Subject: Winding machine for flat polymer cells

Hello,

We equip small factories and pilot lines that make flat lithium polymer cells. We need a semi-automatic winding machine: the operator lays in two cut electrode strips, and the machine winds them flat between two separator films, tapes the cell so that it can't unwind, and puts it out. We expect to sell 60 machines a year. It should be mid-priced, well below a fully automatic line.

The finished cell may be anywhere from 40 to 45 mm wide across the folds, and is 4 to 6 mm thick. Strips are up to 600 mm long. Separator comes 60 to 130 mm wide on 76.2 mm cores, in rolls up to 180 mm across and 3 kg. The tape is 10 mm wide, on the same core.

Edges matter most. On one common side the separator must stand 1 mm past the anode, and the anode 0.5 mm past the cathode. We want to reset each electrode anywhere from 0 to 2.5 mm inside the separator, in steps of 0.2 mm or finer. Film tension must be settable from 0.7 to 1.2 N.

One operator should make at least 150 cells an hour.

The machine goes into a clean dry room, so no oil may reach the film. It must fit in 2.2 m length, 1.1 m depth and 1.6 m height, weigh no more than 650 kg, and roll through a doorway 1.1 m wide. We have 220 V single-phase sockets for 10 A, and air at 6 bar.

A stop button within reach, and the opening of any cabinet door, must cut the drives and the air. Nothing that is raised may then drop.

Regards

---

**What the brief asks of the mechanism**

150 cells an hour is 24 s a cell, and most of that belongs to the operator, who lays in two strips. A cell fold of about 38 mm takes some 83 mm of film a turn on average, so a 600 mm strip needs about seven turns. At 400 rpm that is 1.1 s. Winding speed isn't the difficulty. The difficulties are keeping hold of two thin films between cells, getting the finished cell off its needle undamaged, and placing the edges.

**Keeping hold of the films between cells**

The simplest layout has one needle. After each cut, though, both film ends are loose, and something must thread them into the needle again 150 times an hour. I choose a turret with two needles, 110 mm apart. When it turns half a revolution, the finished cell draws the films across the winding station. The empty needle, which is split lengthwise, advances over them from behind the plate. Only then does the knife come down between the stations. The films from the rolls are never free, and the first cell is taped while the next one starts.

If one motor drove both needles, the cell being taped would have to turn with the one being wound. Each needle therefore has its own 400 W servo, one through a central shaft and one through a tube round it. The gears have 22 and 33 teeth of module 2, which sets the 55 mm radius of the stations. A servo gives 1.27 × 40/20 × 33/22 = 3.8 N m at the needle, about 3.6 after losses. Two films at 1.2 N on a 21 mm lever need only 0.05 N m, so the size is generous, but it lets all three turret axes share one drive.

Cylinders on the turret would need air through a rotating joint. I leave them on the fixed frame, where forks take a collar on each needle at its station. A bronze track keeps the empty needle's collar back on its way between the forks.

**Getting the needle out of the cell**

Seven turns of two films at 1.2 N press on the needle with 2π × 1.2 × 14 = 106 N in all. At a friction of 0.3, a solid needle would drag on the inner layers with about 32 N and pull them out. So one half of the needle swings. While winding, it is locked at 36 mm width by a roller on the flat top of a hardened cam. Drawn back, it rolls off the cam, and a spring swings it 1.1° about a pivot 120 mm behind the film's datum edge. The width falls by 2.2 mm there and by 4.5 mm at the far edge of a 130 mm film.

The spring is compressed 7 mm at 14.4 N/mm, so it opens with about 100 N. That is 74 N at the roller, and climbing the cam's 25° slope takes 74 × tan 25° = 35 N before friction. The 20 mm cylinder gives 158 N in its weaker direction. Its 160 mm stroke draws the tip 14 mm inside the face of the stripper, which holds the cell back.

A foam strip in each half grips the films. At an estimated 0.12 N/mm, the narrowest film is held with 7 N, or 2.2 N of friction at 0.3, against 1.2 N of tension. On the widest film the same foam pushes the halves apart with 16 N, and each is only 3 mm thick. A cup in a ball bearing therefore takes both tips, holds them shut and turns with them. It draws back 7 mm to clear their 5.5 mm engagement before the turret moves.

**Edges and tension**

Everything that guides film or electrodes stands on one face: a steel plate, 1,200 × 790 × 20 mm. Brackets on a welded frame would each need aligning. Aluminium would save about 92 kg, but at a third of the stiffness, and the mass limit doesn't demand it.

Both roll shoulders lie 100 mm from this face. The cathode's chute comes down from above and the anode's rises from below, so neither strip crosses the other's film. Each rear fence bears on nuts with a 1 mm pitch and ten marks a turn, so one mark is 0.1 mm. The front fence closes from 130 to 55 mm, the width of a strip that lies 2.5 mm inside a 60 mm film on both sides. Vacuum holds the strip in the chute, and a vacuum shuttle feeds it on in 30 mm strokes.

A braked, undriven roll is cheap, but a full one has an inertia of ½ × 3 × (0.09² + 0.038²) = 0.014 kg m². Brought up to 0.55 m/s in 0.2 s, it would load the film with about 5 N. So a stepper pays out each roll, and a two-roller dancer with about 200 mm of film in store sets its speed. The dancer's weight makes the tension, and a spring on a slide eases it. Near the core the roll turns at about 140 rpm on average; the drive is laid out for 150.

**Cutting and taping**

A straight blade would meet 130 mm of film at once. I give the knife 17 teeth on a raked edge, so that they pierce in turn. A sprung pad first clamps the film on the anvil. Its force rises from 13 to 22 N as the knife comes down, which leaves 46 of the cylinder's 68 N for the teeth.

The tape strip lies from 7 to 57 mm off the datum edge, so it suits even the 60 mm film. A rubber-covered drum rolls it on. As the flat cell turns, the drum has to follow it by about 15 mm, so it rises on a spring of 0.92 N/mm. The force then varies by only 14 N.

**What sixty machines a year allow**

This volume pays for jigs, but not for dies or castings. The frame is sawn steel tube, welded, with laser-cut and folded skins. The main plate is roughed, stress-relieved, finished on a portal mill and chromed. Brackets and slides are milled from 6061 aluminium, mostly anodised. The turret discs are turned from C45 steel and bored on the mill. The needle halves are 420 stainless, hardened and ground, because they need a thin, smooth edge that doesn't rust. The trays are folded 304 sheet with brushed edges. Motors, bearings, rails, cylinders, belts and controls are bought.

The frame is welded and painted first, then takes the plate. The turret is built on a bench, hung behind the plate, set true, reamed together with it and dowelled. Chutes, unwinds, dancers and slides follow. The steady is set to the needle before its foot is dowelled. Piping, wiring and doors come last.

**Check against the brief**

- **Cell size:** met by calculation. The fold of about 38 mm plus 4 to 6 mm of thickness gives 42 to 44 mm, within the 40 to 45 mm asked. The sleeve's 38 mm bore leaves hardly any room for a wider needle, so wider cells need a larger turret.
- **Strip length:** met; the shorter tray is 699 mm long, for strips of up to 600 mm.
- **Rolls and cores:** met in size. The jaws go from 75 to 77.8 mm. A full lower roll clears the chute's saddle by only about 2 mm, so 180 mm is a hard limit. A 60 mm core sits on only the rear 22 mm of the jaws, so its grip is to be tested. Starting a 3 kg roll takes 0.014 × 0.55 / 0.09 / 0.2 = 0.43 N m of the drive's 1.6. The tape's hub is 76.2 mm across and 10 mm wide.
- **Edge setting:** met for adjustment, 0 to 3 mm in 0.1 mm marks, where 0 to 2.5 mm in 0.2 mm steps is asked. The fences of chutes and trays close to 60 − 2 × 2.5 = 55 mm; if they stopped at 57 mm, a 60 mm film could have no more than 1.5 mm of margin on both sides. Accuracy in the wound cell is to be tested.
- **Tension:** estimated at 0.6 to 1.4 N, to be tested with the dancers' brakes in place, since their drag changes it.
- **Output:** to be tested with an operator.
- **Size and doorway:** met at 1,910 × 994 × 1,409 mm without the guard, against 2,200 × 1,100 × 1,600 mm, to be checked again with it.
- **Mass:** estimated at 550 kg without rolls, to be weighed. Rolling is missed on an uneven floor, and is to be tested with stronger casters: the four casters are rated at 200 kg each, but the heavy plate stands near the front pair, and on an uneven floor two of them could be overloaded. One would then bear at least 550 / 2 = 275 kg, so stronger casters are needed. They may swing no wider, with the feet close by, and are chosen once the centre of mass is worked out with guard and rolls.
- **Supply:** not shown yet for a 10 A socket. Three 400 W axes and a 240 W supply make 1,440 W, or 6.5 A before losses. At a power factor of about 0.6, usual for uncorrected drives, that becomes 10.9 A. The current over a real cycle is to be worked out, then measured; above 10 A, the drive needs a choke or a lower power limit. The cylinders are sized for the full 6 bar, so the pressure lost in the filter and regulators is to be measured as well.
- **No oil at the film:** to be tested. The needles run dry on PTFE rings, but small ball guides and the tape drum's steel gears run in front of the plate. If any oil is found, these need covers.
- **Stop and doors:** met in the circuit. The stop button and four door switches open two contactors and vent the air. How long the servos and the air take to run down is to be tested. So is the button's reach: it stands on the roof, over half a metre from the middle of the trays. If that is too far, they need a second one.
- **Nothing drops:** missed in part. Spring-applied locks of 180 N hold the knife and upper nip roller against their 68 N cylinders, with 112 N left for their weight. The anvil, lower nip roller and tape drum sink as their air escapes, and the tape arm, tape knife, index pin, steady and dancers have no locks. The cylinders of all these parts need spring-applied locks stronger than air and weight together, which is 193 N at the tape drum: 158 N of pull and the 35 N that its table weighs. Room for the locks at the steady and the tape arm is still to be checked. The dancers need spring-applied brakes. The unloader's gripper has a 5 N spring that holds it shut; without it, the gripper could let go of its cell, which weighs under 2 N.
- **Cost:** not costed; parts and hours are to be priced for 60 machines a year.

One hazard isn't solved yet. The front is open for loading, so the moving needle and tools need a risk assessment before sale. A clear guard with a switch in the stop circuit must cover them, with openings only for strips and cells and the control panel left outside; it needs a lock too if a hand can get in before the tools have run down. The guard and the play in the 1.1 m doorway must share 1,100 − 994 = 106 mm of depth. One trade-off remains: two of the turret's belts can be changed only with the drive plate off.

The model below doesn't yet have the guard, the stronger casters, or the further locks and brakes that stop a fall. It can't be released without them.

design.py (build123d, millimetres) builds the pieces and their assembly, and ends with product, the parts list, where each made piece names the folder of its shop programs. Its other words: bodies: what moves as one, the first standing still; joins: how the copies of a body hold; joints: a tree, each at 0 in the pose drawn; stops: copies that meet at the end of a range; loops: pins that close a linkage; couples: gears, screws, belts and cables; followers: pushed along until they touch; springs: their two ends; order: each copy with the way it comes from, and how far; show: about six seconds of the product at work; yearly: how many are made in a year; spec: the ratings, loads, sizes and flows of such a product; drives: what moves each axis; tools: tool points with their payload; harnesses: wires and cables with their ends, holds and runs, cut to length; tolerances: datums, sizes and fits that matter, by piece. Part 1 of 9:

FILE: design.py
"""Semi-automatic winding machine for flat lithium polymer cells."""

from collections import defaultdict
from contextlib import contextmanager
from functools import cache, partial
from math import acos, asin, atan2, cos, degrees, dist, hypot, pi, radians, sin, sqrt, tan
from typing import NamedTuple

from build123d import *


# ---------------------------------------------------------------- main sizes
# The main plate's face is y = 0. A unit on it has its own axes: X right, Y up, Z out of the plate.
PLATE_W, PLATE_H, PLATE_T, PLATE_BOTTOM, PLATE_EDGE = 1200, 790, 20, 360, 3
WEB_IN, WEB_OUT = 100, 230  # datum edge and far edge of the widest film
WEB_MID = (WEB_IN + WEB_OUT) / 2
OVERHANGS, OVERHANG_RANGE = {"upper": 1.5, "lower": 1}, 3  # of the separator past the cathode (upper) and the anode (lower), as set and at most
TURRET_X, TURRET_Z, TURRET_OPENING = 305, 812, 222
STATION = 55  # needle axes from the turret's axis
UNWINDS = {"upper": (-461, 838, 180), "lower": (-206, 510, 0)}  # x, z, side of the motor
DANCERS = {"upper": (-163, 767, 13), "lower": (119, 474, 19)}  # x, z, droop at rest
IDLERS = [(-308, 887), (-248, 887), (-190, 861), (-42, 810), (-33, 605), (27, 605), (87, 605)]
GUIDE_ARMS = {"upper": (80, 795, 5.5), "lower": (130, 665, 66)}  # x, z, angle
CHUTES = {"upper": (-356, 1009, -20), "lower": (-357, 599, 17)}  # x, z of the floor's first edge, slope
TRAY_FLOORS = {"upper": 1009, "lower": 606}
SLIDES = {"upper nip": (185, 1005, 180), "knife": (272, 1044, 180), "lower nip": (185, 668, 0), "anvil": (260, 610, 0), "drum lift": (350, 584, 0)}
TAPE_X, TAPE_Z, TAPE_TILT = 468.5, 548, 40
BAR = 6  # air pressure

# ---------------------------------------------------------------- materials and finishes
ALU, TUBE_ALU, STEEL, SHEET, SHAFT = "aluminium 6061-T6", "aluminium 6063-T6", "mild steel S235", "steel DC01", "steel C45"
INOX, BLADE, BRASS, ACETAL = "stainless steel 304", "stainless steel 420", "brass C360", "acetal (POM)"
BEIGE, ANODISED, BLACKENED, BRIGHT = "#b4b297 paint", "black anodised", "blackened steel", "chrome"
BLACK, GREY, WHITE, BLUE = "black plastic", "#5d6168 plastic", "white plastic", "#1c5aa6 plastic"

# ---------------------------------------------------------------- standard parts
PITCH = {2: 0.4, 3: 0.5, 4: 0.7, 5: 0.8, 6: 1, 8: 1.25, 10: 1.5, 16: 2}
CLEARANCE = {2: 2.4, 3: 3.4, 4: 4.5, 5: 5.5, 6: 6.6, 8: 9, 10: 11}
CAP_HEAD = {2: 3.8, 3: 5.5, 4: 7, 5: 8.5, 6: 10, 8: 13, 10: 16}
COUNTERBORE = {2: 4.4, 3: 6, 4: 8, 5: 9.5, 6: 11, 8: 14, 10: 18}
HEX_KEY = {2: 1.5, 3: 2.5, 4: 3, 5: 4, 6: 5, 8: 6, 10: 8}
NUTS = {5: (8, 4.7), 8: (13, 6.8), 16: (24, 14.8)}  # across flats, height
CAP, BUTTON, SUNK, GRUB = "ISO4762", "ISO7380", "ISO10642", "ISO4026"
SCREW_NAMES = {CAP: "Cap screw", BUTTON: "Button screw", SUNK: "Countersunk screw", GRUB: "Set screw"}
LOCKED = {(BUTTON, 8, 16), (CAP, 5, 12), (CAP, 5, 16), (CAP, 8, 25)}  # short grips: bought pre-coated, as are all set screws
PATCHED = {(BUTTON, 4, 10), (GRUB, 6, 5)}  # these hold plastics, which thread lock would crack, or are slackened for setting
BEARINGS = {"624": (4, 6.9, 13, 5), "688": (8, 10.6, 16, 5), "6801": (12, 14.9, 21, 5), "6804": (20, 23.8, 32, 7), "6001": (12, 17.1, 28, 8),
            "6004": (20, 27, 42, 12), "61809": (45, 50, 58, 7), "61836": (180, 195, 225, 22)}  # bore, inner ring, outside, width
PRESS, TIGHT, SEAT = 0.02, 0.045, 0.01  # interference of the turret's bearings, of a post or hub of 20 and more, of a small bearing in its seat
PIN_PRESS = 0.03  # H7/s6 on the pins and axles of 8 and 12
SLIP = 0.02  # play of a floating bearing's outer ring in its seat
EDGE_BREAK = 0.3  # on the cut edges of sheet and plate that a hand meets
# Most journals and the dowels are drawn at their nominal size: their press comes from the tolerances (k5, m6)
RING_PRESS, CLIP = 0.09, 0.08  # interference of the turret ring in the plate, of a switch in its holder
KEYS = {12: (4, 2.5, 1.8, 4), 14: (5, 3, 2.3, 5), 16: (5, 3, 2.3, 5), 20: (6, 3.5, 2.8, 6), 38: (6, 3.5, 2.8, 6)}  # DIN 6885, by the shaft (the hollow 38 takes a small one): width, depth in the shaft and in the hub, height
BELT_GROOVE = (3.3, 2.1)  # HTD 5M: diameter, depth
BACKLASH = 0.1  # off each gear's teeth

X, Y, Z = Vector(1, 0, 0), Vector(0, 1, 0), Vector(0, 0, 1)
HOME, CUT = Location(), Mode.SUBTRACT
BASE = (Align.CENTER, Align.CENTER, Align.MIN)


def facing(point, way, x_dir=None):
    """A place at point whose Z points along way."""
    return Location(Plane(point, x_dir or (Y if abs(way.X) > 0.9 else X - way * way.X), way))


def on_plate(x, z, turn=0):
    return Pos(x, 0, z) * Rot(90, 0, 0) * Rot(0, 0, turn)


def polar(radius, angle, about=(0, 0)):
    return about[0] + radius * cos(radians(angle)), about[1] + radius * sin(radians(angle))


def circle_of(count, radius, z, start=90):
    return [(*polar(radius, start + 360 * k / count), z) for k in range(count)]


def corners(dx, dy, z, about=(0, 0)):
    return [(about[0] + i * dx / 2, about[1] + j * dy / 2, z) for i in (-1, 1) for j in (-1, 1)]


# ---------------------------------------------------------------- features, used inside BuildPart
def spot(u, v, w, along):
    """The point w along an axis; u and v lie on the other two, in the order X, Y, Z."""
    return (w, u, v) if along == X else (u, w, v) if along == Y else (u, v, w)


def block(x0, x1, y0, y1, z0, z1, mode=Mode.ADD):
    with Locations(((x0 + x1) / 2, (y0 + y1) / 2, (z0 + z1) / 2)):
        Box(abs(x1 - x0), abs(y1 - y0), abs(z1 - z0), mode=mode)


def rod(d, start, end, *spots, along=Z, mode=Mode.ADD):
    with Locations(*[facing(spot(s[0], s[1], min(start, end), along), along) for s in spots or [(0, 0)]]):
        Cylinder(d / 2, abs(end - start), align=BASE, mode=mode)


def outline(points, w=0, along=Z):
    """A face through (u, v) or (u, v, corner radius)."""
    places = [Vector(spot(p[0], p[1], w, along)) for p in points]
    face = Face(Wire.make_polygon(places))
    for place, p in zip(places, points):
        if len(p) > 2 and p[2]:
            face = face.fillet_2d(p[2], [min(face.vertices(), key=lambda v: (Vector(v) - place).length)])
    return face


def slab(points, start, end, along=Z, mode=Mode.ADD):
    extrude(outline(points, start, along), end - start, dir=along, mode=mode)


def box_of(u0, u1, v0, v1, r=0):
    return [(u0, v0, r), (u1, v0, r), (u1, v1, r), (u0, v1, r)]


def hexagon(flats):
    return [polar(flats / sqrt(3), 60 * k) for k in range(6)]


def slot(d, a, b, start, end, along=Z, mode=CUT):
    """A round-ended bar or slot of width d between the centres a and b."""
    turn = degrees(atan2(b[1] - a[1], b[0] - a[0]))
    p, q = ([Vector(spot(*polar(d / 2, turn + way + k, c), start, along)) for k in (-90, 0, 90)] for c, way in ((b, 0), (a, 180)))
    rim = Wire([Edge.make_three_point_arc(*p), Edge.make_line(p[2], q[0]), Edge.make_three_point_arc(*q), Edge.make_line(q[2], p[0])])
    extrude(Face(rim), end - start, dir=along, mode=mode)


def turned(*profile, mode=Mode.ADD):
    """Revolves a closed profile of (diameter, z) or (diameter, z, corner radius) about Z."""
    revolve(outline([(p[0] / 2, *p[1:]) for p in profile], along=Y), Axis.Z, mode=mode)


def stepped(start, *steps, edge=0.5, mode=Mode.ADD):
    """A shaft along Z from start: each step is (diameter, where it ends); both ends are chamfered."""
    profile, z = [], start
    for d, end in steps:
        profile += [(d, z), (d, end)]
        z = end
    if edge:
        (d0, _), (d1, _) = profile[0], profile[-1]
        profile = [(d0 - 2 * edge, start), (d0, start + edge), *profile[1:-1], (d1, z - edge), (d1 - 2 * edge, z)]
    turned((0, start), *profile, (0, z), mode=mode)


def relief(d, start, end):
    """Eases a shaft between two seats, so that a bearing slides up to its own."""
    turned((d, start), (d - 0.5, start + 1), (d - 0.5, end - 1), (d, end), mode=CUT)


pocket, bore, window, counterbored = partial(block, mode=CUT), partial(rod, mode=CUT), partial(slab, mode=CUT), partial(stepped, edge=0, mode=CUT)


def fold(a, b, out, height, t):
    """A flange that rises along Z from the edge a-b of a sheet lying on z = 0; inside radius = t."""
    at = Plane((*a, 0), out, out.cross(Z))
    section = [(0, 0), (2 * t, 0), (2 * t, height), (t, height), (t, t), (0, t)]
    knee = lambda r: Edge.make_three_point_arc(*[(*polar(r, k, (0, 2 * t)), 0) for k in (-90, -45, 0)])
    lines = [((2 * t, 2 * t), section[2]), section[2:4], (section[3], (t, 2 * t)), (section[5], section[0])]
    face = Face(Wire([knee(2 * t), knee(t), *[Edge.make_line(p, q) for p, q in lines]]))
    run = Vector(*b) - Vector(*a)
    extrude(at * face, run.length, dir=run.normalized())


def pan(x0, x1, y0, y1, height, t, sides="WESN", edge=0):
    """A sheet with flanges on the named sides; the sizes are outside sizes. With broken edges it is drawn as two channels, crosswise."""
    x0, x1, y0, y1 = (v + way * 2 * t * (side in sides) for v, way, side in ((x0, 1, "W"), (x1, -1, "E"), (y0, 1, "S"), (y1, -1, "N")))
    edges = {"W": ((x0, y0), (x0, y1), -X), "E": ((x1, y0), (x1, y1), X), "S": ((x0, y0), (x1, y0), -Y), "N": ((x0, y1), (x1, y1), Y)}
    for group in ("WE", "SN") if edge else (sides,):
        with BuildPart() as sheet:
            block(x0, x1, y0, y1, 0, t)
            for side in group:
                if side in sides:
                    fold(*edges[side], height, t)
            break_edges(sheet, edge)
        add(sheet.part)


def break_edges(sheet, size):
    """Chamfers the cut edges on both sides of a flat or folded sheet; size 0 leaves the blank as it is cut."""
    if size:
        rims = [f for f in sheet.faces().filter_by(GeomType.PLANE) if f.area < 1.5 * f.outer_wire().length]  # the cut faces, under 3 wide
        rims += [f for f in sheet.faces().filter_by(GeomType.CYLINDER) if f.outer_wire().length < 30]  # the corners of windows
        edges = [e for f in rims for e in f.edges()]
        chamfer([e for e in edges if edges.count(e) == 1], size)


def gear_teeth(module, teeth, start, end, turn=0):
    """Involute teeth, 20 degrees; the first tooth points along turn."""
    pitch = module * teeth / 2
    base, root, tip = pitch * cos(radians(20)), pitch - 1.25 * module, pitch + module
    involute = lambda r: tan(acos(min(base / r, 1))) - acos(min(base / r, 1))
    half = lambda r: degrees((pi * module / 2 - BACKLASH) / (2 * pitch) + involute(pitch) - involute(r))
    foot, edges = max(base, root), []
    for k in range(teeth):
        at = lambda r, a: Vector(*polar(r, turn + 360 * k / teeth + a), start)
        for side in (-1, 1):
            edges.append(Edge.make_three_point_arc(*[at(r, side * half(r)) for r in (foot, pitch, tip)]))
            if foot > root:
                edges.append(Edge.make_line(at(root, side * half(foot)), at(foot, side * half(foot))))
        edges.append(Edge.make_three_point_arc(at(tip, -half(tip)), at(tip, 0), at(tip, half(tip))))
        edges.append(Edge.make_three_point_arc(at(root, half(foot)), at(root, 180 / teeth), at(root, 360 / teeth - half(foot))))
    extrude(Face(Wire(edges)), end - start, dir=Z)


def seat_d(size):
    """The bore into which a bearing is pressed."""
    return round(BEARINGS[size][2] - SEAT, 2)


def pulley_d(teeth):
    return 5 * teeth / pi - 1.14  # HTD 5M


def pulley_teeth(teeth, start, end):
    r, edges = pulley_d(teeth) / 2, []
    groove, centre = BELT_GROOVE[0] / 2, r - BELT_GROOVE[1] + BELT_GROOVE[0] / 2
    half = degrees(acos((r**2 + centre**2 - groove**2) / (2 * r * centre)))
    for k in range(teeth):
        at = lambda radius, a: Vector(*polar(radius, 360 * k / teeth + a), start)
        edges.append(Edge.make_three_point_arc(at(r, -half), at(r - BELT_GROOVE[1], 0), at(r, half)))
        edges.append(Edge.make_three_point_arc(at(r, half), at(r, 180 / teeth), at(r, 360 / teeth - half)))
    extrude(Face(Wire(edges)), end - start, dir=Z)


def band(d0, d1, distance, t, start, end):
    """A belt of thickness t on a wheel d0 at the origin and a wheel d1 at distance along Y."""
    lean = degrees(asin((d0 - d1) / 2 / distance))
    for grow, mode in ((t, Mode.ADD), (0, CUT)):
        p = [Vector(*polar(d0 / 2 + grow, a), start) for a in (180 - lean, 270, lean)]
        q = [Vector(*polar(d1 / 2 + grow, a, (0, distance)), start) for a in (lean, 90, 180 - lean)]
        rim = Wire([Edge.make_three_point_arc(*p), Edge.make_line(p[2], q[0]), Edge.make_three_point_arc(*q), Edge.make_line(q[2], p[0])])
        extrude(Face(rim), end - start, dir=Z, mode=mode)


def belt_centres(length, large, small):
    free = length - 2.5 * (large + small)
    return round((free + sqrt(free**2 - 2 * (5 * (large - small) / pi) ** 2)) / 4, 1)


class Screws(NamedTuple):
    """A set of like screws. Each place is the seat of a head; grip is the length that passes through clearance holes."""
    kind: str
    d: int
    length: float
    grip: float
    sunk: float
    places: list

    def at(self, *frames):
        return self._replace(places=[frame * place for frame in frames for place in self.places])

    def within(self, frame):
        return self.at(frame.inverse())


def screws(d, length, through, way, points, sunk=0, kind=CAP):
    """Screws that enter at points on a face that looks along way, and pass through that thickness."""
    return Screws(kind, d, length, through - sunk, sunk, [facing(Vector(p) - way * sunk, way) for p in points])


def set_screws(d, length, way, tips, reach=20):
    return Screws(GRUB, d, length, 0, reach, [facing(Vector(p) + way * length, way) for p in tips])


def holes(*sets):
    """Counterbores, clearance holes and tapped holes of these screws, as far as they lie in the piece."""
    for s in sets:
        floor, clear, head = -s.length - 3 * PITCH[s.d], CLEARANCE[s.d], 2.24 * s.d
        mouth = [(0, s.sunk), (COUNTERBORE[s.d], s.sunk), (COUNTERBORE[s.d], 0), (clear, 0)] if s.sunk else [(0, 0), (clear, 0)]
        if s.kind == SUNK:
            mouth = [(0, 0), (head, 0), (clear, (clear - head) / 2)]
        profile = [*mouth, (clear, -s.grip), (s.d, -s.grip)] if s.kind != GRUB else [(0, s.sunk), (s.d, s.sunk)]
        tool = Solid.revolve(outline([(d / 2, z) for d, z in [*profile, (s.d, floor), (0, floor)]], along=Y), 360, Axis.Z)
        with Locations(*s.places):
            add(tool, mode=CUT)


class Dowels(NamedTuple):
    """A set of like dowels. Each place is a dowel's inner end; it is driven in from Z."""
    d: int
    length: int
    places: list

    def at(self, *frames):
        return self._replace(places=[frame * place for frame in frames for place in self.places])


def dowels(d, length, way, points):
    """Dowels whose outer ends lie at points."""
    return Dowels(d, length, [facing(Vector(p) - way * length, way) for p in points])


def dowel_holes(*sets):
    for s in sets:
        with Locations(*[place * Pos(0, 0, -3) for place in s.places]):
            Cylinder(s.d / 2, s.length + 6, align=BASE, mode=CUT)


def key_seat(shaft, start, end):
    """The seat of a key in a shaft along Z, on its +Y side."""
    side, depth, _, _ = KEYS[shaft]
    slot(side, (0, start + side / 2), (0, end - side / 2), shaft / 2 - depth, shaft / 2 + 1, Y)


def keyway(shaft, start, end):
    side, _, depth, _ = KEYS[shaft]
    pocket(-side / 2, side / 2, 0, shaft / 2 + depth, start, end)


def thread(d, start, end, pitch=None, male=False):
    return {"male": male, "d": d, "pitch": pitch or PITCH[d], "from": list(start), "to": list(end)}


def threads_for(s, depth):
    """The tapped holes of a bought unit that these screws go into."""
    return [thread(s.d, *[(p * Pos(0, 0, -s.grip - z)).position for z in (0, depth)]) for p in s.places]


# ---------------------------------------------------------------- the parts list and the fitter's list
PIECES, PLACES, BODIES = {}, defaultdict(list), defaultdict(list, frame=[])
JOINS, JOINTS, DRIVES, STOPS, COUPLES, LOOPS, FOLLOWERS, SPRINGS, HARNESSES, FLOWS = ([] for _ in range(10))
BENCHES = [[]]  # the order of assembly; a group that is built aside opens a list of its own
PLATE_SCREWS, PLATE_BORES, PLATE_DOWELS = [], [], []  # what the units ask of the main plate


def listed(entry):
    def enter(make):
        folder = make.__name__.removeprefix("make_")
        PIECES[folder.replace("_", " ").capitalize()] = entry if "bought" in entry else {"folder": folder, **entry}
        return cache(make)
    return enter


def made(material, finish, **words):
    return listed({"material": material, "finish": finish, **words})


def bought(name, finish=None, material=None, grams=None, **words):
    return listed(catalogue(name, finish, material, grams, **words))


def catalogue(name, finish=None, material=None, grams=None, **words):
    return {key: v for key, v in {"bought": name, "finish": finish, "material": material, "grams": grams, **words}.items() if v}


def join(kind, one, *others):
    JOINS.extend([one, other, kind] for other in others)


class Unit:
    """A sub-assembly at its place in the machine. All that is given to it is in its own axes."""

    def __init__(self, at=HOME, body="frame"):
        self.at, self.body = at, body

    def sub(self, at=HOME, body=None):
        return Unit(self.at * at, body or self.body)

    def point(self, *p):
        return [round(v, 3) for v in (self.at * Pos(*p)).position]

    def way(self, v):
        return [round(c, 6) for c in (self.at * Pos(v)).position - self.at.position]

    def copy(self, name, at=HOME, body=None):
        PLACES[name].append(self.at * at)
        BODIES[body or self.body].append(f"{name}-{len(PLACES[name])}")
        return f"{name}-{len(PLACES[name])}"

    def step(self, copies, way=Z, travel=400):
        """way: where they come from, a list of moves, or how a band is put on."""
        words = {"in_place": way} if isinstance(way, str) else {"path": [self.way(v) for v in way]} if isinstance(way, list) else {"from": self.way(way), "travel": travel}
        BENCHES[-1].append({"put": list(copies), **words})
        return copies

    def put(self, name, at=HOME, way=Z, travel=400, body=None):
        return self.step([self.copy(name, at, body)], way, travel)[0]

    def each(self, name, places, way=Z, travel=400, body=None):
        return self.step([self.copy(name, at, body) for at in places], way, travel)

    @contextmanager
    def aside(self, name, way=Z, travel=400):
        BENCHES.append([])
        yield self
        steps = BENCHES.pop()
        BENCHES[-1].append({"group": name, "steps": steps})
        self.step(["@" + name], way, travel)

    def screw(self, s, body=None, travel=None, then=()):
        """then: further moves, where the straight way is barred."""
        name, way, travel = f"{SCREW_NAMES[s.kind]} M{s.d}x{s.length:g}", Unit(s.places[0]).axis(), travel or s.length + s.sunk + 5
        lock = " with nylon patch" if s[:3] in PATCHED else " with thread lock" * (s.kind == GRUB or s[:3] in LOCKED)
        PIECES[name] = catalogue(f"{s.kind} M{s.d}x{s.length:g}" + lock, "zinc steel")
        return self.each(name, s.places, [way * travel, *then] if then else way, travel, body)

    def to_plate(self, s, **words):
        PLATE_SCREWS.append(s.at(self.at))
        return self.screw(s, **words)

    def through_plate(self, d, *p):
        PLATE_BORES.append((d, self.point(*(p or (0, 0, 0)))))

    def axis(self):
        return Vector(self.way(Z))

    def nuts(self, s, travel=None, then=()):
        """Nuts on these screws, behind their grip."""
        return self.nut(s.d, [p * Pos(0, 0, -s.grip) * Rot(180, 0, 0) for p in s.places], travel or s.length, then)

    def nut(self, d, places, travel=30, then=()):
        PIECES[f"Nut M{d}"], way = catalogue(f"ISO4032 M{d}", "zinc steel"), Unit(places[0]).axis()
        return self.each(f"Nut M{d}", places, [way * travel, *then] if then else way, travel)

    def dowel(self, s, host):
        name = f"Dowel {s.d}x{s.length}"
        PIECES[name] = catalogue(f"ISO2338 {s.d}x{s.length}", "steel")
        pins = self.each(name, s.places, Unit(s.places[0]).axis(), s.length + 10)
        join("press", host, *pins)
        return pins

    def key(self, shaft, start, end, body=None):
        side, depth, _, height = KEYS[shaft]
        name = f"Key {side}x{height}x{end - start:g}"
        PIECES[name] = catalogue(f"parallel key DIN 6885 A {side} x {height} x {end - start:g}", "steel", SHAFT)
        return self.put(name, Pos(0, shaft / 2 - depth, start), Y, side + 2, body)

    def bearing(self, size, at, way, inner, outer, travel=400):
        """Both rings, on the bodies inner and outer."""
        title = f"BEARING {size}" if len(size) < 5 else f"thin-section ball bearing {size}-2RS"
        for ring in ("inner", "outer"):
            PIECES[f"Bearing {size} {ring} ring"] = catalogue(title, "steel", "bearing steel 100Cr6" if len(size) > 4 else None)
        return self.step([self.copy(f"Bearing {size} inner ring", at, inner), self.copy(f"Bearing {size} outer ring", at, outer)], way, travel)

    def joint(self, name, kind, at, axis, span=None, on=None, moves=None, **words):
        JOINTS.append({"name": name, "type": kind, "on": on or self.body, "moves": moves or name, "at": self.point(*at), "axis": self.way(axis), **({"range": list(span)} if span else {}), **words})


def drive(joint, by, rated, peak, speed, **words):
    DRIVES.append({"joint": joint, "by": list(by), "rated": rated, "peak": peak, "speed": speed, "brake": False, **words})


def stop(joint, at, *between):
    STOPS.append({"joint": joint, "at": at, "between": list(between)})


def couple(follows, driver, *between, **words):
    COUPLES.append({"follows": follows, "drive": driver, "between": list(between), **words})


# ================================================================ bought parts that many units use
@cache
def make_screw(kind, d, length):
    key = HEX_KEY[d] if kind == CAP else d / 2 if kind == GRUB else HEX_KEY[d] * 0.8
    head, top = {CAP: ([(CAP_HEAD[d], 0), (CAP_HEAD[d], 0.9 * d), (CAP_HEAD[d] - 0.2 * d, d)], d),
                 BUTTON: ([(1.9 * d, 0), (1.9 * d, 0.1 * d), (1.5 * d, 0.38 * d), (0.9 * d, 0.55 * d)], 0.55 * d),
                 SUNK: ([(2.24 * d, 0)], 0), GRUB: ([], 0)}[kind]
    with BuildPart() as part:
        turned((0, -length), (0.76 * d, -length), (d, 0.12 * d - length), (d, -0.62 * d if kind == SUNK else 0), *head, (0, top))
        window(hexagon(key), top - 0.45 * d, top)
    return part.part


@cache
def make_nut(d):
    flats, height = NUTS[d]
    with BuildPart() as part:
        slab(hexagon(flats), 0, height)
        bore(d, 0, height)
    return part.part


@cache
def make_dowel(d, length):
    with BuildPart() as part:
        stepped(0, (d, length), edge=0.1 * d)
    return part.part


@cache
def make_key(side, height, length):
    with BuildPart() as part:
        slot(side, (0, side / 2), (0, length - side / 2), 0, height, Y, Mode.ADD)
    return part.part


@cache
def make_bearing_ring(size, ring):
    inside, split, outside, width = BEARINGS[size]
    with BuildPart() as part:
        if ring == "inner":
            turned((inside, 0), (split, 0), (split, width), (inside, width))
        else:
            seal = (split + 2 * outside) / 3
            turned((split + 0.1, 0.3), (seal, 0.3), (seal, 0), (outside, 0), (outside, width), (seal, width), (seal, width - 0.3), (split + 0.1, width - 0.3))
    return part.part


# Round cylinders, ISO 6432: the origin is the nose's shoulder, the rod points along Z, the ports along X.
CYLINDER_SIZES = {10: (11.5, 15, 12, 1.25, 12, 4, 12), 12: (13.5, 20, 16, 1.5, 17, 6, 16), 16: (17.5, 20, 16, 1.5, 17, 6, 16),
                  20: (21.5, 28, 22, 1.5, 20, 8, 20)}  # barrel, cap, nose thread, its pitch and length, rod, rod thread length
CAP_LENGTH, PORT_D, PORT_DEPTH = 14, 5, 4
SMALL_PORT, LARGE_PORT = (PORT_D, PITCH[PORT_D], PORT_DEPTH), (9.73, 0.907, 8.5)  # M5 to bore 16, G1/8 from bore 20: diameter, pitch, depth
USUAL_TIP = {10: 28, 12: 38, 16: 38, 20: 44}  # from the shoulder to the rod's end
ROD_GRIP = 12  # how far an M6 rod is screwed in, up to its lock nut
REED_SEAT, REED_H, REED_W, REED_BAND = 0.5, 4.5, 6, 6.5  # a reed switch's underside and top over the barrel, its width, its band off its middle


class AirCylinder(NamedTuple):
    bore: int
    stroke: int
    base: int  # body length without the stroke
    tip: int  # from the shoulder to the end of the drawn-in rod
    threaded: int = 0  # length of the rod's thread, if longer than usual
    held_by: str = "nose"  # or "tail", or the tail's "eye"

    @property
    def length(self):
        return self.base + self.stroke

    @property
    def port(self):
        return LARGE_PORT if self.bore >= 20 else SMALL_PORT

    @property
    def switches(self):
        return -CAP_LENGTH - 12, CAP_LENGTH + 12 - self.length

    @property
    def name(self):
        return f"Cylinder {self.bore}x{self.stroke}"


@cache
def make_cylinder(c):
    barrel, cap, nose, _, nose_l, rod_d, _ = CYLINDER_SIZES[c.bore]
    end = -c.length
    with BuildPart() as part:
        stepped(end - nose_l, (nose, end), (cap, end + CAP_LENGTH), (barrel, -CAP_LENGTH), (cap, 0), (nose, nose_l))
        for z in (c.switches[0] - REED_BAND, c.switches[1] + REED_BAND):  # bands with holders for the reed switches
            rod(barrel + 1.5, z - 2, z + 2)
            block(0, barrel / 2 + REED_H + 0.6, -REED_W / 2 - 1, REED_W / 2 + 1, z - 2, z + 2)
            pocket(barrel / 2 + REED_SEAT, barrel / 2 + REED_H, (CLIP - REED_W) / 2, (REED_W - CLIP) / 2, z - 2, z + 2)
        for side in (-1, 1):  # rear eye
            pocket(side * 0.375 * nose, side * nose, -nose, nose, end - nose_l, end - 2)
        bore(min(rod_d, 6) + 0.05, -nose, nose, (0, end - nose_l + 7), along=X)
        counterbored(end + CAP_LENGTH, (c.bore, -CAP_LENGTH), (rod_d + 0.06, nose_l))
        bore(c.port[0], cap / 2 - c.port[2], cap / 2, (0, -CAP_LENGTH / 2), (0, end + CAP_LENGTH / 2), along=X)
    return part.part


@cache
def make_cylinder_rod(c):
    with BuildPart() as part:
        stepped(CAP_LENGTH - c.length, (c.bore - 0.06, -CAP_LENGTH - c.stroke), (CYLINDER_SIZES[c.bore][5], c.tip))
    return part.part


@bought("reed switch for round cylinders, 24 V, with a two-core lead", BLACK, "PA6", 3)
def make_reed_switch():
    with BuildPart() as part:
        slab(box_of(REED_SEAT, REED_H, -8, 8, 1), -REED_W / 2, REED_W / 2, Y)
    return part.part


SPEED_SOCKET, STRAIGHT_L = (17, 0, 8), 16


@bought("speed controller, elbow, M5 to 4 mm hose", "nickel", BRASS, 8, threads=[thread(PORT_D, (0, 0, 0), (0, 0, -3.5), male=True)])
def make_speed_controller():
    with BuildPart() as part:
        stepped(-3.5, (PORT_D, 0), (9, 13), (4, 17), (7, 21))
        rod(9, 0, SPEED_SOCKET[0], SPEED_SOCKET[1:], along=X)
        bore(4, 5, SPEED_SOCKET[0], SPEED_SOCKET[1:], along=X)
    return part.part


@bought("speed controller, elbow, G1/8 to 4 mm hose", "nickel", BRASS, 16, threads=[thread(LARGE_PORT[0], (0, 0, 0), (0, 0, -6), LARGE_PORT[1], True)])
def make_large_speed_controller():
    with BuildPart() as part:
        stepped(-6, (LARGE_PORT[0], 0), (13, 13), (5, 17), (9, 21))
        rod(9, 0, SPEED_SOCKET[0], SPEED_SOCKET[1:], along=X)
        bore(4, 5, SPEED_SOCKET[0], SPEED_SOCKET[1:], along=X)
    return part.part


@bought("push-in elbow, M5 to 4 mm hose", "brass", BRASS, 6, threads=[thread(PORT_D, (0, 0, 0), (0, 0, -3.5), male=True)])
def make_elbow():
    with BuildPart() as part:
        stepped(-3.5, (PORT_D, 0), (10, 13))
        rod(9, 0, SPEED_SOCKET[0], SPEED_SOCKET[1:], along=X)
        bore(4, 0, SPEED_SOCKET[0], SPEED_SOCKET[1:], along=X)
        bore(2.5, -3.5, SPEED_SOCKET[2])
    return part.part


REED_ENDS = ("out", "home")
CYLINDERS, PORTS, LEADS = {}, {}, {}  # each axis's hose fittings, and each motor's or sensor's lead, as (copy, unit at it)


def fit_fitting(unit, axis, at, name="Speed controller"):
    mouth = Pos(0, 0, STRAIGHT_L) if name == "Straight fitting" else facing(SPEED_SOCKET, X)
    PORTS.setdefault(axis, []).append((unit.put(name, at, Unit(at).axis(), 10), unit.sub(at * mouth)))


@cache
def make_thin_nut(d):
    with BuildPart() as part:
        slab(hexagon({4: 7, 6: 10, 8: 13}[d]), 0, d / 2)
        bore(d, 0, d / 2)
    return part.part


def fit_thin_nut(unit, d, at, way):
    PIECES[f"Thin nut M{d}"] = catalogue(f"ISO4035 M{d}", "zinc steel")
    unit.put(f"Thin nut M{d}", at, way)


def cylinder_ports(c):
    return -CAP_LENGTH / 2, CAP_LENGTH / 2 - c.length


def fit_speed_controller(unit, c, axis, z, socket):
    fit_fitting(unit, axis, facing((CYLINDER_SIZES[c.bore][1] / 2, 0, z), X, socket), "Large speed controller" if c.port == LARGE_PORT else "Speed controller")


def fit_cylinder(unit, c, at, axis, moves=None, out=0, way=None, travel=400, speed=300, sockets=(Y, Y), locked=0, brake=False, **words):
    """The cylinder with its speed controllers, its slide and its drive. out: how far the rod stands out; locked: its lock nut's distance from its end."""
    barrel, cap, nose, pitch, nose_l, rod_d, rod_l = CYLINDER_SIZES[c.bore]
    title, ports = f"air cylinder ISO 6432 {c.bore} x {c.stroke}, double acting, magnetic piston, with two switch bands", cylinder_ports(c)
    title += f", rod extended by {c.tip - USUAL_TIP[c.bore]}" * (c.tip > USUAL_TIP[c.bore]) + f", rod thread {c.threaded} long" * bool(c.threaded)
    mounts = {"nose": [(0, nose_l)], "tail": [(-c.length, -c.length - nose_l)], "eye": []}[c.held_by]
    threads = [*[thread(nose, (0, 0, a), (0, 0, b), pitch, True) for a, b in mounts], *[thread(c.port[0], (cap / 2, 0, z), (cap / 2 - c.port[2], 0, z), c.port[1]) for z in ports]]
    CYLINDERS[c.name] = c
    PIECES[c.name] = catalogue(title, "stainless steel", INOX, round(c.bore * (4 + c.length / 40)), threads=threads)
    PIECES[c.name + " rod"] = catalogue(title, BRIGHT, INOX, round(rod_d**2 * (c.length + c.tip) / 160), threads=[thread(rod_d, (0, 0, c.tip - (c.threaded or rod_l)), (0, 0, c.tip), male=True)])
    u = unit.sub(at)
    pair = [u.copy(c.name), u.copy(c.name + " rod", Pos(0, 0, out), moves or axis)]
    if locked:
        with u.aside(axis + " cylinder", way or -Z, travel):
            u.step(pair)
            fit_thin_nut(u.sub(body=moves or axis), rod_d, Pos(0, 0, out + c.tip - locked - rod_d / 2), Z)
    else:
        u.step(pair, way or -Z, travel)
    switches = [u.put("Reed switch", Pos(barrel / 2, 0, z), [outward * 3.8, X * 12]) for z, outward in zip(c.switches, (Z, -Z))]
    join("press", pair[0], *switches)  # the band's screw clamps each switch where it is set
    for z, socket in zip(ports, sockets):
        fit_speed_controller(u, c, axis, z, socket)
    side = -1 if sum(socket.Y for socket in sockets) < 0 else 1
    for end, switch, z in zip(REED_ENDS, switches, c.switches):
        LEADS[f"{axis} {end}"] = switch, u.sub(facing((barrel / 2 + REED_H, 2 * side, z), (X + Y * side).normalized(), Z))
    u.joint(axis, "slide", (0, 0, 0), -Z if out else Z, (0, c.stroke), moves=moves, **words)
    force = round(pi / 4 * (c.bore**2 - rod_d**2 * bool(out)) * BAR / 10)
    drive(axis, pair, force, force, speed, brake=brake)
    return pair


# Linear guides: the rail lies along X on z = 0.
RAILS = {9: (6.5, 20, 3.5, 10, 20, 29, 10, 15), 15: (10, 40, 4.5, 16, 32, 42, 20, 25), 20: (17.5, 60, 8.5, 30, 44, 77.5, 36, 32)}  # height, pitch, counterbore, block top, width, length, holes along, across
RAIL_TITLES = {9: "miniature linear guide MGN9C", 15: "miniature linear guide MGN15C", 20: "linear guide HGH20CA"}
RAIL_SCREW, BLOCK_HOLES, BLOCK_GAP = {9: 3, 15: 3, 20: 5}, {9: (3, 2.5), 15: (5, 4), 20: (6, 5.5)}, {9: 2, 15: 4, 20: 4.6}  # holes: depth, length screwed in


def rail_screws(size, length, screw=10):
    height, pitch, sunk = RAILS[size][:3]
    count = int((length - 20) // pitch) + 1
    return screws(RAIL_SCREW[size], screw, height, Z, [((k - (count - 1) / 2) * pitch, 0, height) for k in range(count)], sunk)


def block_screws(size, through, sunk=0):
    top, along, across = RAILS[size][3], *RAILS[size][6:]
    return screws(RAIL_SCREW[size], through - sunk + BLOCK_HOLES[size][1], through, Z, corners(along, across, top + through), sunk)


def rail_section(size, grow=0):
    half, height = size / 2 + grow, RAILS[size][0] + grow
    side = [(half, 0), (half, height - 3.4 - 2 * grow), (half - 1, height - 2.7 - grow), (half, height - 2), (half, height)]
    return side + [(-y, z) for y, z in reversed(side)]


@cache
def make_rail(size, length):
    with BuildPart() as part:
        slab(rail_section(size), -length / 2, length / 2, X)
        holes(rail_screws(size, length))
    return part.part


@cache
def make_rail_block(size):
    top, width, length, along, across = RAILS[size][3:]
    with BuildPart() as part:
        block(-length / 2, length / 2, -width / 2, width / 2, BLOCK_GAP[size], top)
        window(rail_section(size, 0.02), -length / 2, length / 2, X)
        bore(RAIL_SCREW[size], top - BLOCK_HOLES[size][0], top, *corners(along, across, 0))
    return part.part


def fit_rail(unit, size, length, at, x, body, to_plate=False, end=X, screw=10):
    """Rail, screws, and the block at x along it."""
    u, title = unit.sub(at), RAIL_TITLES[size]
    steel = ("stainless steel", BLADE) if size < 20 else ("steel", "bearing steel 100Cr6")
    top, along, across = RAILS[size][3], *RAILS[size][6:]
    PIECES[f"Rail {size}x{length}"] = catalogue(title, *steel)
    PIECES[f"Rail block {size}"] = catalogue(title, *steel, threads=[thread(RAIL_SCREW[size], p, (*p[:2], top - BLOCK_HOLES[size][0])) for p in corners(along, across, top)])
    u.put(f"Rail {size}x{length}")
    (u.to_plate if to_plate else u.screw)(rail_screws(size, length, screw))
    return u.put(f"Rail block {size}", Pos(x, 0, 0), end, length, body)


# Motors: the flange's face is z = 0 and the shaft points along Z.
class Motor(NamedTuple):
    name: str
    title: str
    side: float
    length: float
    flange: float
    square: float  # of the four holes
    hole: float
    spigot: float
    spigot_h: float
    shaft: float
    shaft_l: float
    grams: int
    key: tuple = ()  # from and to; a shaft without one has a flat
    tapped: bool = False


STEPPER = Motor("Unwind motor", "stepper motor NEMA 23, 1.2 N m, 2.8 A", 57, 56, 5, 47.14, 5, 38.1, 1.6, 8, 21, 750)
DRUM_MOTOR = Motor("Drum motor", "stepper motor NEMA 23, 0.6 N m, 2 A, with an index encoder in its cap", 57, 42, 5, 47.14, 5, 38.1, 1.6, 8, 21, 480)
SERVO = Motor("Winding servo", "AC servo motor 60, 400 W, 1.27 N m, 3000 rpm, with multi-turn absolute encoder", 60, 125, 7, 49.5, 5.5, 50, 3, 14, 30, 1300, (7, 29))
INDEX_SERVO = Motor("Index servo", "AC servo motor 60, 400 W, with multi-turn absolute encoder and planetary gearbox 8:1", 60, 195, 10, 49.5, 5, 50, 3, 16, 37, 2500, (14, 36), True)
FLAT = 0.5  # depth of the flat under a set screw


@cache
def make_motor(m):
    half, waist = m.side / 2, m.square / 2 - 5
    side = [(half, -waist), (half, waist), (waist, waist, 4)]
    with BuildPart() as part:
        slab(box_of(-half, half, -half, half, 4), -m.flange, 0)
        slab([(*polar(hypot(*p[:2]), degrees(atan2(p[1], p[0])) + 90 * k), *p[2:]) for k in range(4) for p in side], -m.length, -m.flange)
        rod(m.spigot, 0, m.spigot_h)
        block(-9, 9, -half - 8, -half, 6 - m.length, 22 - m.length)  # socket
        bore(m.hole, -m.flange, 0, *corners(m.square, m.square, 0))
        bore(m.shaft + 0.06, -30, m.spigot_h)
    return part.part


@cache
def make_motor_shaft(m):
    with BuildPart() as part:
        stepped(-30, (m.shaft, m.shaft_l))
        if m.key:
            key_seat(m.shaft, *m.key)
        else:
            pocket(m.shaft / 2 - FLAT, m.shaft, -m.shaft, m.shaft, 4, m.shaft_l)
    return part.part


def fit_motor(unit, m, at, body, travel=400, others=()):
    PIECES[m.name] = catalogue(m.title, "black paint", STEEL, m.grams, threads=[thread(m.hole, p, (*p[:2], -m.flange)) for p in corners(m.square, m.square, 0) if m.tapped])
    PIECES[m.name + " shaft"] = catalogue(m.title, "steel", SHAFT)
    u = unit.sub(at)
    pair = u.step([u.copy(m.name), u.copy(m.name + " shaft", body=body), *[u.copy(name) for name in others]], -Z, travel)[:2]
    LEADS[body] = pair[0], u.sub(facing((0, -m.side / 2 - 8, 14 - m.length), -Y))
    return pair


# Timing pulleys HTD 5M: the hub stands on z = 0. Only a motor's pulley has flanges, so that the belt slips on sideways over the other.
PULLEY_HUB, BELT_W, WIDE_BELT_W, BELT_T = 8, 15, 25, 1.7
PULLEY_LENGTH = PULLEY_HUB + BELT_W + 3
BELT_FROM = PULLEY_HUB + 1.5
LARGE, SMALL = 40, 20  # teeth
PULLEYS, BELTS = {}, {}


def pulley_screw(shaft, keyed):
    """It bears on the key, or on the shaft's flat."""
    if keyed:
        return set_screws(4, 5, Y, [(0, shaft / 2 + KEYS[shaft][3] - KEYS[shaft][1], PULLEY_HUB / 2)])
    return set_screws(4, 5, X, [(shaft / 2 - FLAT, 0, PULLEY_HUB / 2)])


@cache
def make_pulley(teeth, shaft, keyed, width):
    length = PULLEY_LENGTH + width - BELT_W
    with BuildPart() as part:
        rod(shaft + 14, 0, PULLEY_HUB)
        pulley_teeth(teeth, PULLEY_HUB, length)
        if teeth < LARGE:
            for z in (PULLEY_HUB, length - 1):
                rod(pulley_d(teeth) + 5, z, z + 1)
        bore(shaft, 0, length)
        if keyed:
            keyway(shaft, 0, length)
        holes(pulley_screw(shaft, keyed))
    return part.part


def fit_pulley(unit, teeth, shaft, at, body, keyed=False, width=BELT_W, then=(), travel=60):
    name, u, side = f"Pulley {teeth}T bore {shaft}" + " keyed" * keyed, unit.sub(at, body), Y if keyed else X
    title = f"timing pulley HTD 5M, {teeth} teeth, {width} wide, {'flanged' if teeth < LARGE else 'without flanges'}, bore {shaft}" + " with keyway" * keyed
    PULLEYS[name] = teeth, shaft, keyed, width
    PIECES[name] = catalogue(title, *(("steel", SHAFT) if width > BELT_W else ("aluminium", ALU)), threads=[thread(4, *[side * r + Z * PULLEY_HUB / 2 for r in (shaft / 2 + 7, shaft / 2)])])
    pulley = u.put(name, travel=travel)
    u.screw(pulley_screw(shaft, keyed), travel=35 if then else 10, then=then)
    return pulley


@cache
def make_belt(length, large, small, width):
    with BuildPart() as part:
        band(pulley_d(large), pulley_d(small), belt_centres(length, large, small), BELT_T, 0, width)
    return part.part


def fit_belt(unit, length, large, at, small=SMALL, width=BELT_W):
    name, heavy = f"Belt 5M {length}", width > BELT_W
    BELTS[name] = length, large, small, width
    PIECES[name] = catalogue(f"timing belt HTD 5M, {length} long, {width} wide" + ", polyurethane with steel cords" * heavy, "black rubber", "rubber PU" if heavy else "rubber CR")
    return unit.put(name, at, "wound", body="frame")  # an endless belt, slipped on while its motor is slack in the slots


# Parallel gripper: it stands on z = 0, its fingers reach through its mount toward -Z and close along Y.
GRIPPER_H, FINGER_T, FINGER_W, FINGER_L = 28, 5, 10, 28
GRIPPER_SCREWS = screws(3, 30, GRIPPER_H, Z, [(*polar(15, a), GRIPPER_H) for a in (40, 180, 320)], 4)


class Gripper(NamedTuple):
    name: str
    d: int
    gap: int  # from the axis to an open finger
    stroke: int  # of each finger
    spring: int = 0  # force that holds it shut without air

    @property
    def title(self):
        return f"air cylinder with two parallel fingers (gripper), bore 20, stroke {2 * self.stroke}" + f", double acting, held shut by a spring of {self.spring} N" * bool(self.spring)

    @property
    def reach(self):
        return self.gap + FINGER_T + 1

    @property
    def ports(self):
        return [facing((0, self.d / 2, z), Y) for z in (10, 22)]

    @property
    def threads(self):
        return [thread(PORT_D, p.position, (p * Pos(0, 0, -PORT_DEPTH)).position) for p in self.ports]

    @property
    def jaw_screws(self):
        return screws(3, 8, FINGER_T, Y, [(0, self.gap + FINGER_T, z) for z in (-17, -24)])


TAPE_GRIPPER, CELL_GRIPPER = Gripper("Gripper", 40, 9, 3), Gripper("Cell gripper", 46, 14, 10, 5)


def gripper_seat(g, at, through):
    """The window and the tapped holes for a gripper."""
    with Locations(at):
        add(Solid.extrude(outline(box_of(-7, 7, -g.reach - 0.5, g.reach + 0.5, 3)), -Z * through), mode=CUT)
    holes(GRIPPER_SCREWS.at(at))


def gripper_case(g):
    with BuildPart() as part:
        stepped(0, (g.d, GRIPPER_H), edge=1)
        pocket(-FINGER_W / 2 - 0.03, FINGER_W / 2 + 0.03, -g.reach, g.reach, 0, 8)
        pocket(-FINGER_W / 2 - 2, FINGER_W / 2 + 2, -g.reach, g.reach, 3.97, 8.03)
        holes(GRIPPER_SCREWS)
        with Locations(*[p * Pos(0, 0, -PORT_DEPTH) for p in g.ports]):
            Cylinder(PORT_D / 2, PORT_DEPTH, align=BASE, mode=CUT)
    return part.part


def gripper_finger(g):
    with BuildPart() as part:
        block(-FINGER_W / 2, FINGER_W / 2, g.gap, g.gap + FINGER_T, -FINGER_L, 8)
        block(-FINGER_W / 2 - 1.9, FINGER_W / 2 + 1.9, g.gap, g.gap + FINGER_T, 4, 8)
        holes(g.jaw_screws)
    return part.part


@bought(TAPE_GRIPPER.title, ANODISED, ALU, 90, threads=TAPE_GRIPPER.threads)
def make_gripper():
    return gripper_case(TAPE_GRIPPER)


@bought(TAPE_GRIPPER.title, "steel", SHAFT, 12)
def make_gripper_finger():
    return gripper_finger(TAPE_GRIPPER)


@bought(CELL_GRIPPER.title, ANODISED, ALU, 120, threads=CELL_GRIPPER.threads)
def make_cell_gripper():
    return gripper_case(CELL_GRIPPER)


@bought(CELL_GRIPPER.title, "steel", SHAFT, 12)
def make_cell_gripper_finger():
    return gripper_finger(CELL_GRIPPER)


def fit_gripper(unit, g, name, at, jaw, second=HOME, **words):
    """second: how the second jaw lies on its finger."""
    u, sides = unit.sub(at), {f"{name} jaw 1": HOME, f"{name} jaw 2": Rot(0, 0, 180)}
    case, *fingers = u.step([u.copy(g.name), *[u.copy(g.name + " finger", side, body) for body, side in sides.items()]])
    u.screw(GRIPPER_SCREWS)
    for port in g.ports:
        fit_fitting(u, name, port, "Elbow")
    for (body, side), finger, lie in zip(sides.items(), fingers, (HOME, second)):
        u.sub(side).joint(body, "slide", (0, g.gap, 4), -Y, (0, g.stroke), **words)
        drive(body, (case, finger), 28 - g.spring, 28 - g.spring, 60)  # as it opens, against the spring
        u.sub(side, body).put(jaw, lie, -Z)
        u.sub(side, body).screw(g.jaw_screws)


SHOULDER_D, SHOULDER_L = 6, 12.2


@bought("shoulder screw 6 x 12, M5", BLACKENED, "alloy steel 42CrMo4", threads=[thread(5, (0, 0, -SHOULDER_L), (0, 0, -SHOULDER_L - 8), male=True)])
def make_shoulder_screw():
    with BuildPart() as part:
        stepped(-SHOULDER_L - 8, (5, -SHOULDER_L), (SHOULDER_D - 0.02, 0), (14, 3.5))
        window(hexagon(3), 1, 3.5)
    return part.part


machine = Unit()

# ================================================================ base, frame, skins and doors (in the machine's axes)
TUBE, TUBE_WALL, SKIN, APRON_T = 50, 4, 1.5, 2
FRAME_LEFT, FRAME_RIGHT, FRAME_FRONT, FRAME_BACK, FRAME_TOP = -840, 605, 32, 598, 1145
BEAM_W, BEAM_H, BEAM_WALL, BEAM_BOTTOM, BEAM_FRONT = 120, 80, 6, 78, -185
BEAM_TOP, NOSE_Y, NOSE_R, NOSE_CAP, NOSE_EDGE = BEAM_BOTTOM + BEAM_H, -235, 50, 4, 3
BEAMS_X = (FRAME_LEFT + BEAM_W / 2, FRAME_RIGHT - BEAM_W / 2)
FEET_Y, CASTERS = (-158, 562), {-42: -90, 440: 0}  # y, and the way that the wheel trails
FRONT_Y, BACK_Y, MID_Y = FRAME_FRONT + TUBE / 2, FRAME_BACK - TUBE / 2, (FRAME_FRONT + FRAME_BACK) / 2
LEFT_X, RIGHT_X, BAY_X = FRAME_LEFT + TUBE / 2, FRAME_RIGHT - TUBE / 2, -580
POST_L, DEPTH_L = FRAME_TOP - TUBE - BEAM_TOP, FRAME_BACK - FRAME_FRONT - 2 * TUBE
APRON_TOP, BAY_SEAM = PLATE_BOTTOM - 2, (654, 670)
PANEL_RAILS_Z, VALVE_RAILS_X, RAIL_HOLES = (250, 1010), (120, 400), (-140, 140)
PLATE_SCREW_X, PLATE_SCREW_Z, JACK_OFFSET = (BAY_X, 0, RIGHT_X), [1115 - 237 * k for k in range(4)], 20
PLATE_FIXING = [(x, z) for x in PLATE_SCREW_X for z in PLATE_SCREW_Z] + [(x, PLATE_SCREW_Z[0]) for x in (BAY_X / 2, RIGHT_X / 2)]
PAD_W, PAD_T, PLATE_COUNTERBORE = 40, FRAME_FRONT - PLATE_T, (22, 10)
DOOR_BOTTOM, DOOR_TOP, DOOR_DEPTH, DOOR_GAP, SIDE_HINGE_Y, REAR_HINGE_X = 200, 1065, 16.5, 2, 546, 553
DOOR_MID, DOOR_HALF, HINGE_PITCH, HINGE_AXIS = (DOOR_BOTTOM + DOOR_TOP) / 2, (DOOR_TOP - DOOR_BOTTOM) / 2 - DOOR_GAP, 640, (1, -5)
RIGHT_DOOR_W, LEFT_DOOR_W, SIDE_STRIP_W, LATCH_INSET, MULLION = 376, 439, 84, 45, (50, 4)
CASTER_STEM, CASTER_WHEEL, CASTER_TRAIL = (16, 25), 62, 38
REGULATORS_X, MAIN_REGULATOR_X, REGULATOR_Z, LABEL_Z = (-458, -297, -136), 436, 250, 325
HOSE_GROMMET, GROMMET_HOLE = (278, 305), 50
CONTROL_X, CONTROL_W, CONTROL_H, CONTROL_D = -75, 346, 262, 160
CONTROL_FEET = screws(5, 12, 2 * SKIN, Z, corners(280, 44, FRAME_TOP + 2 * SKIN, (CONTROL_X, 128)))
MAIN_SWITCH, FAN, VENT, INLET, EARTH_STUD = (-700, 960), (-700, 760), (-700, 330), (-700, 182), (-650, 435)  # x, z in the rear skin

DOOR_SENSOR_X, DOOR_SENSOR_Z, DOOR_SENSOR_GAP, DISTRIBUTOR, DUMP_VALVE = 15, 1000, 8, Pos(-130, 240, 0), Pos(-130, 425, 0)
DISTRIBUTOR_SCREWS = screws(4, 10, SKIN, -Z, [(x, 0, -SKIN) for x in (-54, 54)], kind=BUTTON)
DUMP_VALVE_SCREWS = screws(4, 10, SKIN, -Z, [(0, y, -SKIN) for y in (-16, 16)], kind=BUTTON)
SENSOR_BOXES_X, SENSOR_BOX_H = [x + 105 for x in VALVE_RAILS_X], 30
SENSOR_BOX_SCREWS = screws(4, 10, SKIN, -Z, [(-30, y, -SKIN) for y in (-138, 138)], kind=BUTTON)
FILTER_CUTOUT = 125


def on_apron(x, z):
    return on_plate(x, z) * Pos(0, 0, -PLATE_T)


def on_rear(x, z):
    return facing((x, FRAME_BACK + SKIN, z), Y)


def box_section(w, h, wall, length):
    slab(box_of(-w / 2, w / 2, -h / 2, h / 2, 2 * wall), 0, length)
    window(box_of(wall - w / 2, w / 2 - wall, wall - h / 2, h / 2 - wall, wall), 0, length)


def frame_tube(length):
    with BuildPart() as part:
        box_section(TUBE, TUBE, TUBE_WALL, length)
    return part.part


def beam_place(x):
    return facing((x, BEAM_FRONT, BEAM_BOTTOM + BEAM_H / 2), Y)


@made(STEEL, BEIGE)
def make_beam():
    with BuildPart() as part:
        box_section(BEAM_W, BEAM_H, BEAM_WALL, FRAME_BACK - BEAM_FRONT)
        chamfer(part.faces().filter_by(Axis.Z).edges(), EDGE_BREAK)  # a hand meets both sawn ends
        bore(17, 0, BEAM_H / 2, *[(0, y - BEAM_FRONT) for y in (*FEET_Y, *CASTERS)], along=Y)
    return part.part


@made(STEEL, BEIGE)
def make_post():
    return frame_tube(POST_L)


@made(STEEL, BEIGE)
def make_top_rail():
    return frame_tube(FRAME_RIGHT - FRAME_LEFT)


@made(STEEL, BEIGE)
def make_sill():
    return frame_tube(FRAME_RIGHT - FRAME_LEFT - 2 * BEAM_W)


@made(STEEL, BEIGE)
def make_apron_rail():
    return frame_tube(RIGHT_X - TUBE)


@made(STEEL, BEIGE)
def make_bay_rail():
    return frame_tube(BAY_X - LEFT_X - TUBE)


@made(STEEL, BEIGE)
def make_carrier_rail():
    with BuildPart() as part:
        box_section(TUBE, TUBE, TUBE_WALL, DEPTH_L)
        bore(5, 0, TUBE / 2, *[(0, DEPTH_L / 2 + s) for s in RAIL_HOLES], along=X)
    return part.part


@made(STEEL, BEIGE)
def make_long_pad():
    with BuildPart() as part:
        block(-PAD_W / 2, PAD_W / 2, 0, FRAME_TOP - PLATE_BOTTOM - 5, 0, PAD_T)
        bore(10, 0, PAD_T, *[(0, z - PLATE_BOTTOM) for z in PLATE_SCREW_Z])
    return part.part


@made(STEEL, BEIGE)
def make_short_pad():
    with BuildPart() as part:
        block(-40, 40, -15, 25, 0, PAD_T)
        bore(10, 0, PAD_T)
    return part.part


@made(STEEL, BEIGE)
def make_mullion():
    with BuildPart() as part:
        block(-MULLION[0] / 2, MULLION[0] / 2, 0, POST_L, 0, MULLION[1])
        bore(12, 0, MULLION[1], *[(side * DOOR_SENSOR_X, DOOR_SENSOR_Z - BEAM_TOP) for side in (-1, 1)])  # M12x1 for the door switches
    return part.part


def nose(grow):
    half = BEAM_W / 2 + grow
    return [(-half, PLATE_T), (-half, NOSE_Y - grow, NOSE_R + grow), (half, NOSE_Y - grow, NOSE_R + grow), (half, PLATE_T)]


@made(INOX, BRIGHT)
def make_beam_cover(edge=EDGE_BREAK):
    with BuildPart() as part:
        slab(nose(SKIN), 0, BEAM_H)
        window(nose(0), 0, BEAM_H)
        break_edges(part, edge)
        bore(6, BEAM_W / 2, BEAM_W / 2 + SKIN, (NOSE_Y + NOSE_R + 15, 10), along=X)  # it hangs by this for polishing; on the outer side
    return part.part


@made(INOX, BRIGHT)
def make_beam_cap():
    with BuildPart() as part:
        slab(nose(SKIN), 0, NOSE_CAP)
        fillet(part.edges().group_by(Axis.Z)[-1].sort_by(Axis.Y)[:-1], NOSE_EDGE)
    return part.part


@made(SHEET, BEIGE)
def make_floor():
    with BuildPart() as part:
        block(FRAME_LEFT + TUBE + 2, FRAME_RIGHT - TUBE - 2, -DEPTH_L / 2, DEPTH_L / 2, 0, SKIN)
        bore(CLEARANCE[5], 0, SKIN, *[(x, y) for x in VALVE_RAILS_X for y in RAIL_HOLES])
        holes(DISTRIBUTOR_SCREWS.at(Pos(0, -MID_Y, SKIN) * DISTRIBUTOR), DUMP_VALVE_SCREWS.at(Pos(0, -MID_Y, SKIN) * DUMP_VALVE), SENSOR_BOX_SCREWS.at(*[Pos(x, 0, SKIN) for x in SENSOR_BOXES_X]))
    return part.part


@made(SHEET, BEIGE)
def make_roof(edge=EDGE_BREAK):
    with BuildPart() as part:
        block(FRAME_LEFT - SKIN, FRAME_RIGHT + SKIN, PLATE_T, FRAME_BACK + SKIN, 0, SKIN)
        break_edges(part, edge)
        holes(CONTROL_FEET.at(Pos(0, 0, -FRAME_TOP)))
        bore(40, 0, SKIN, (CONTROL_X, 128))
    return part.part


def side_skin(opening, edge):
    """Flat in XY: X is the machine's y, Y its z."""
    with BuildPart() as part:
        block(PLATE_T, FRAME_BACK, BEAM_BOTTOM, FRAME_TOP, 0, SKIN)
        window(box_of(SIDE_HINGE_Y - opening, SIDE_HINGE_Y, DOOR_BOTTOM, DOOR_TOP, 2), 0, SKIN)
        break_edges(part, edge)
    return part.part


@made(SHEET, BEIGE)
def make_right_skin(edge=EDGE_BREAK):
    return side_skin(RIGHT_DOOR_W + SIDE_STRIP_W, edge)


@made(SHEET, BEIGE)
def make_left_skin(edge=EDGE_BREAK):
    return side_skin(LEFT_DOOR_W, edge)
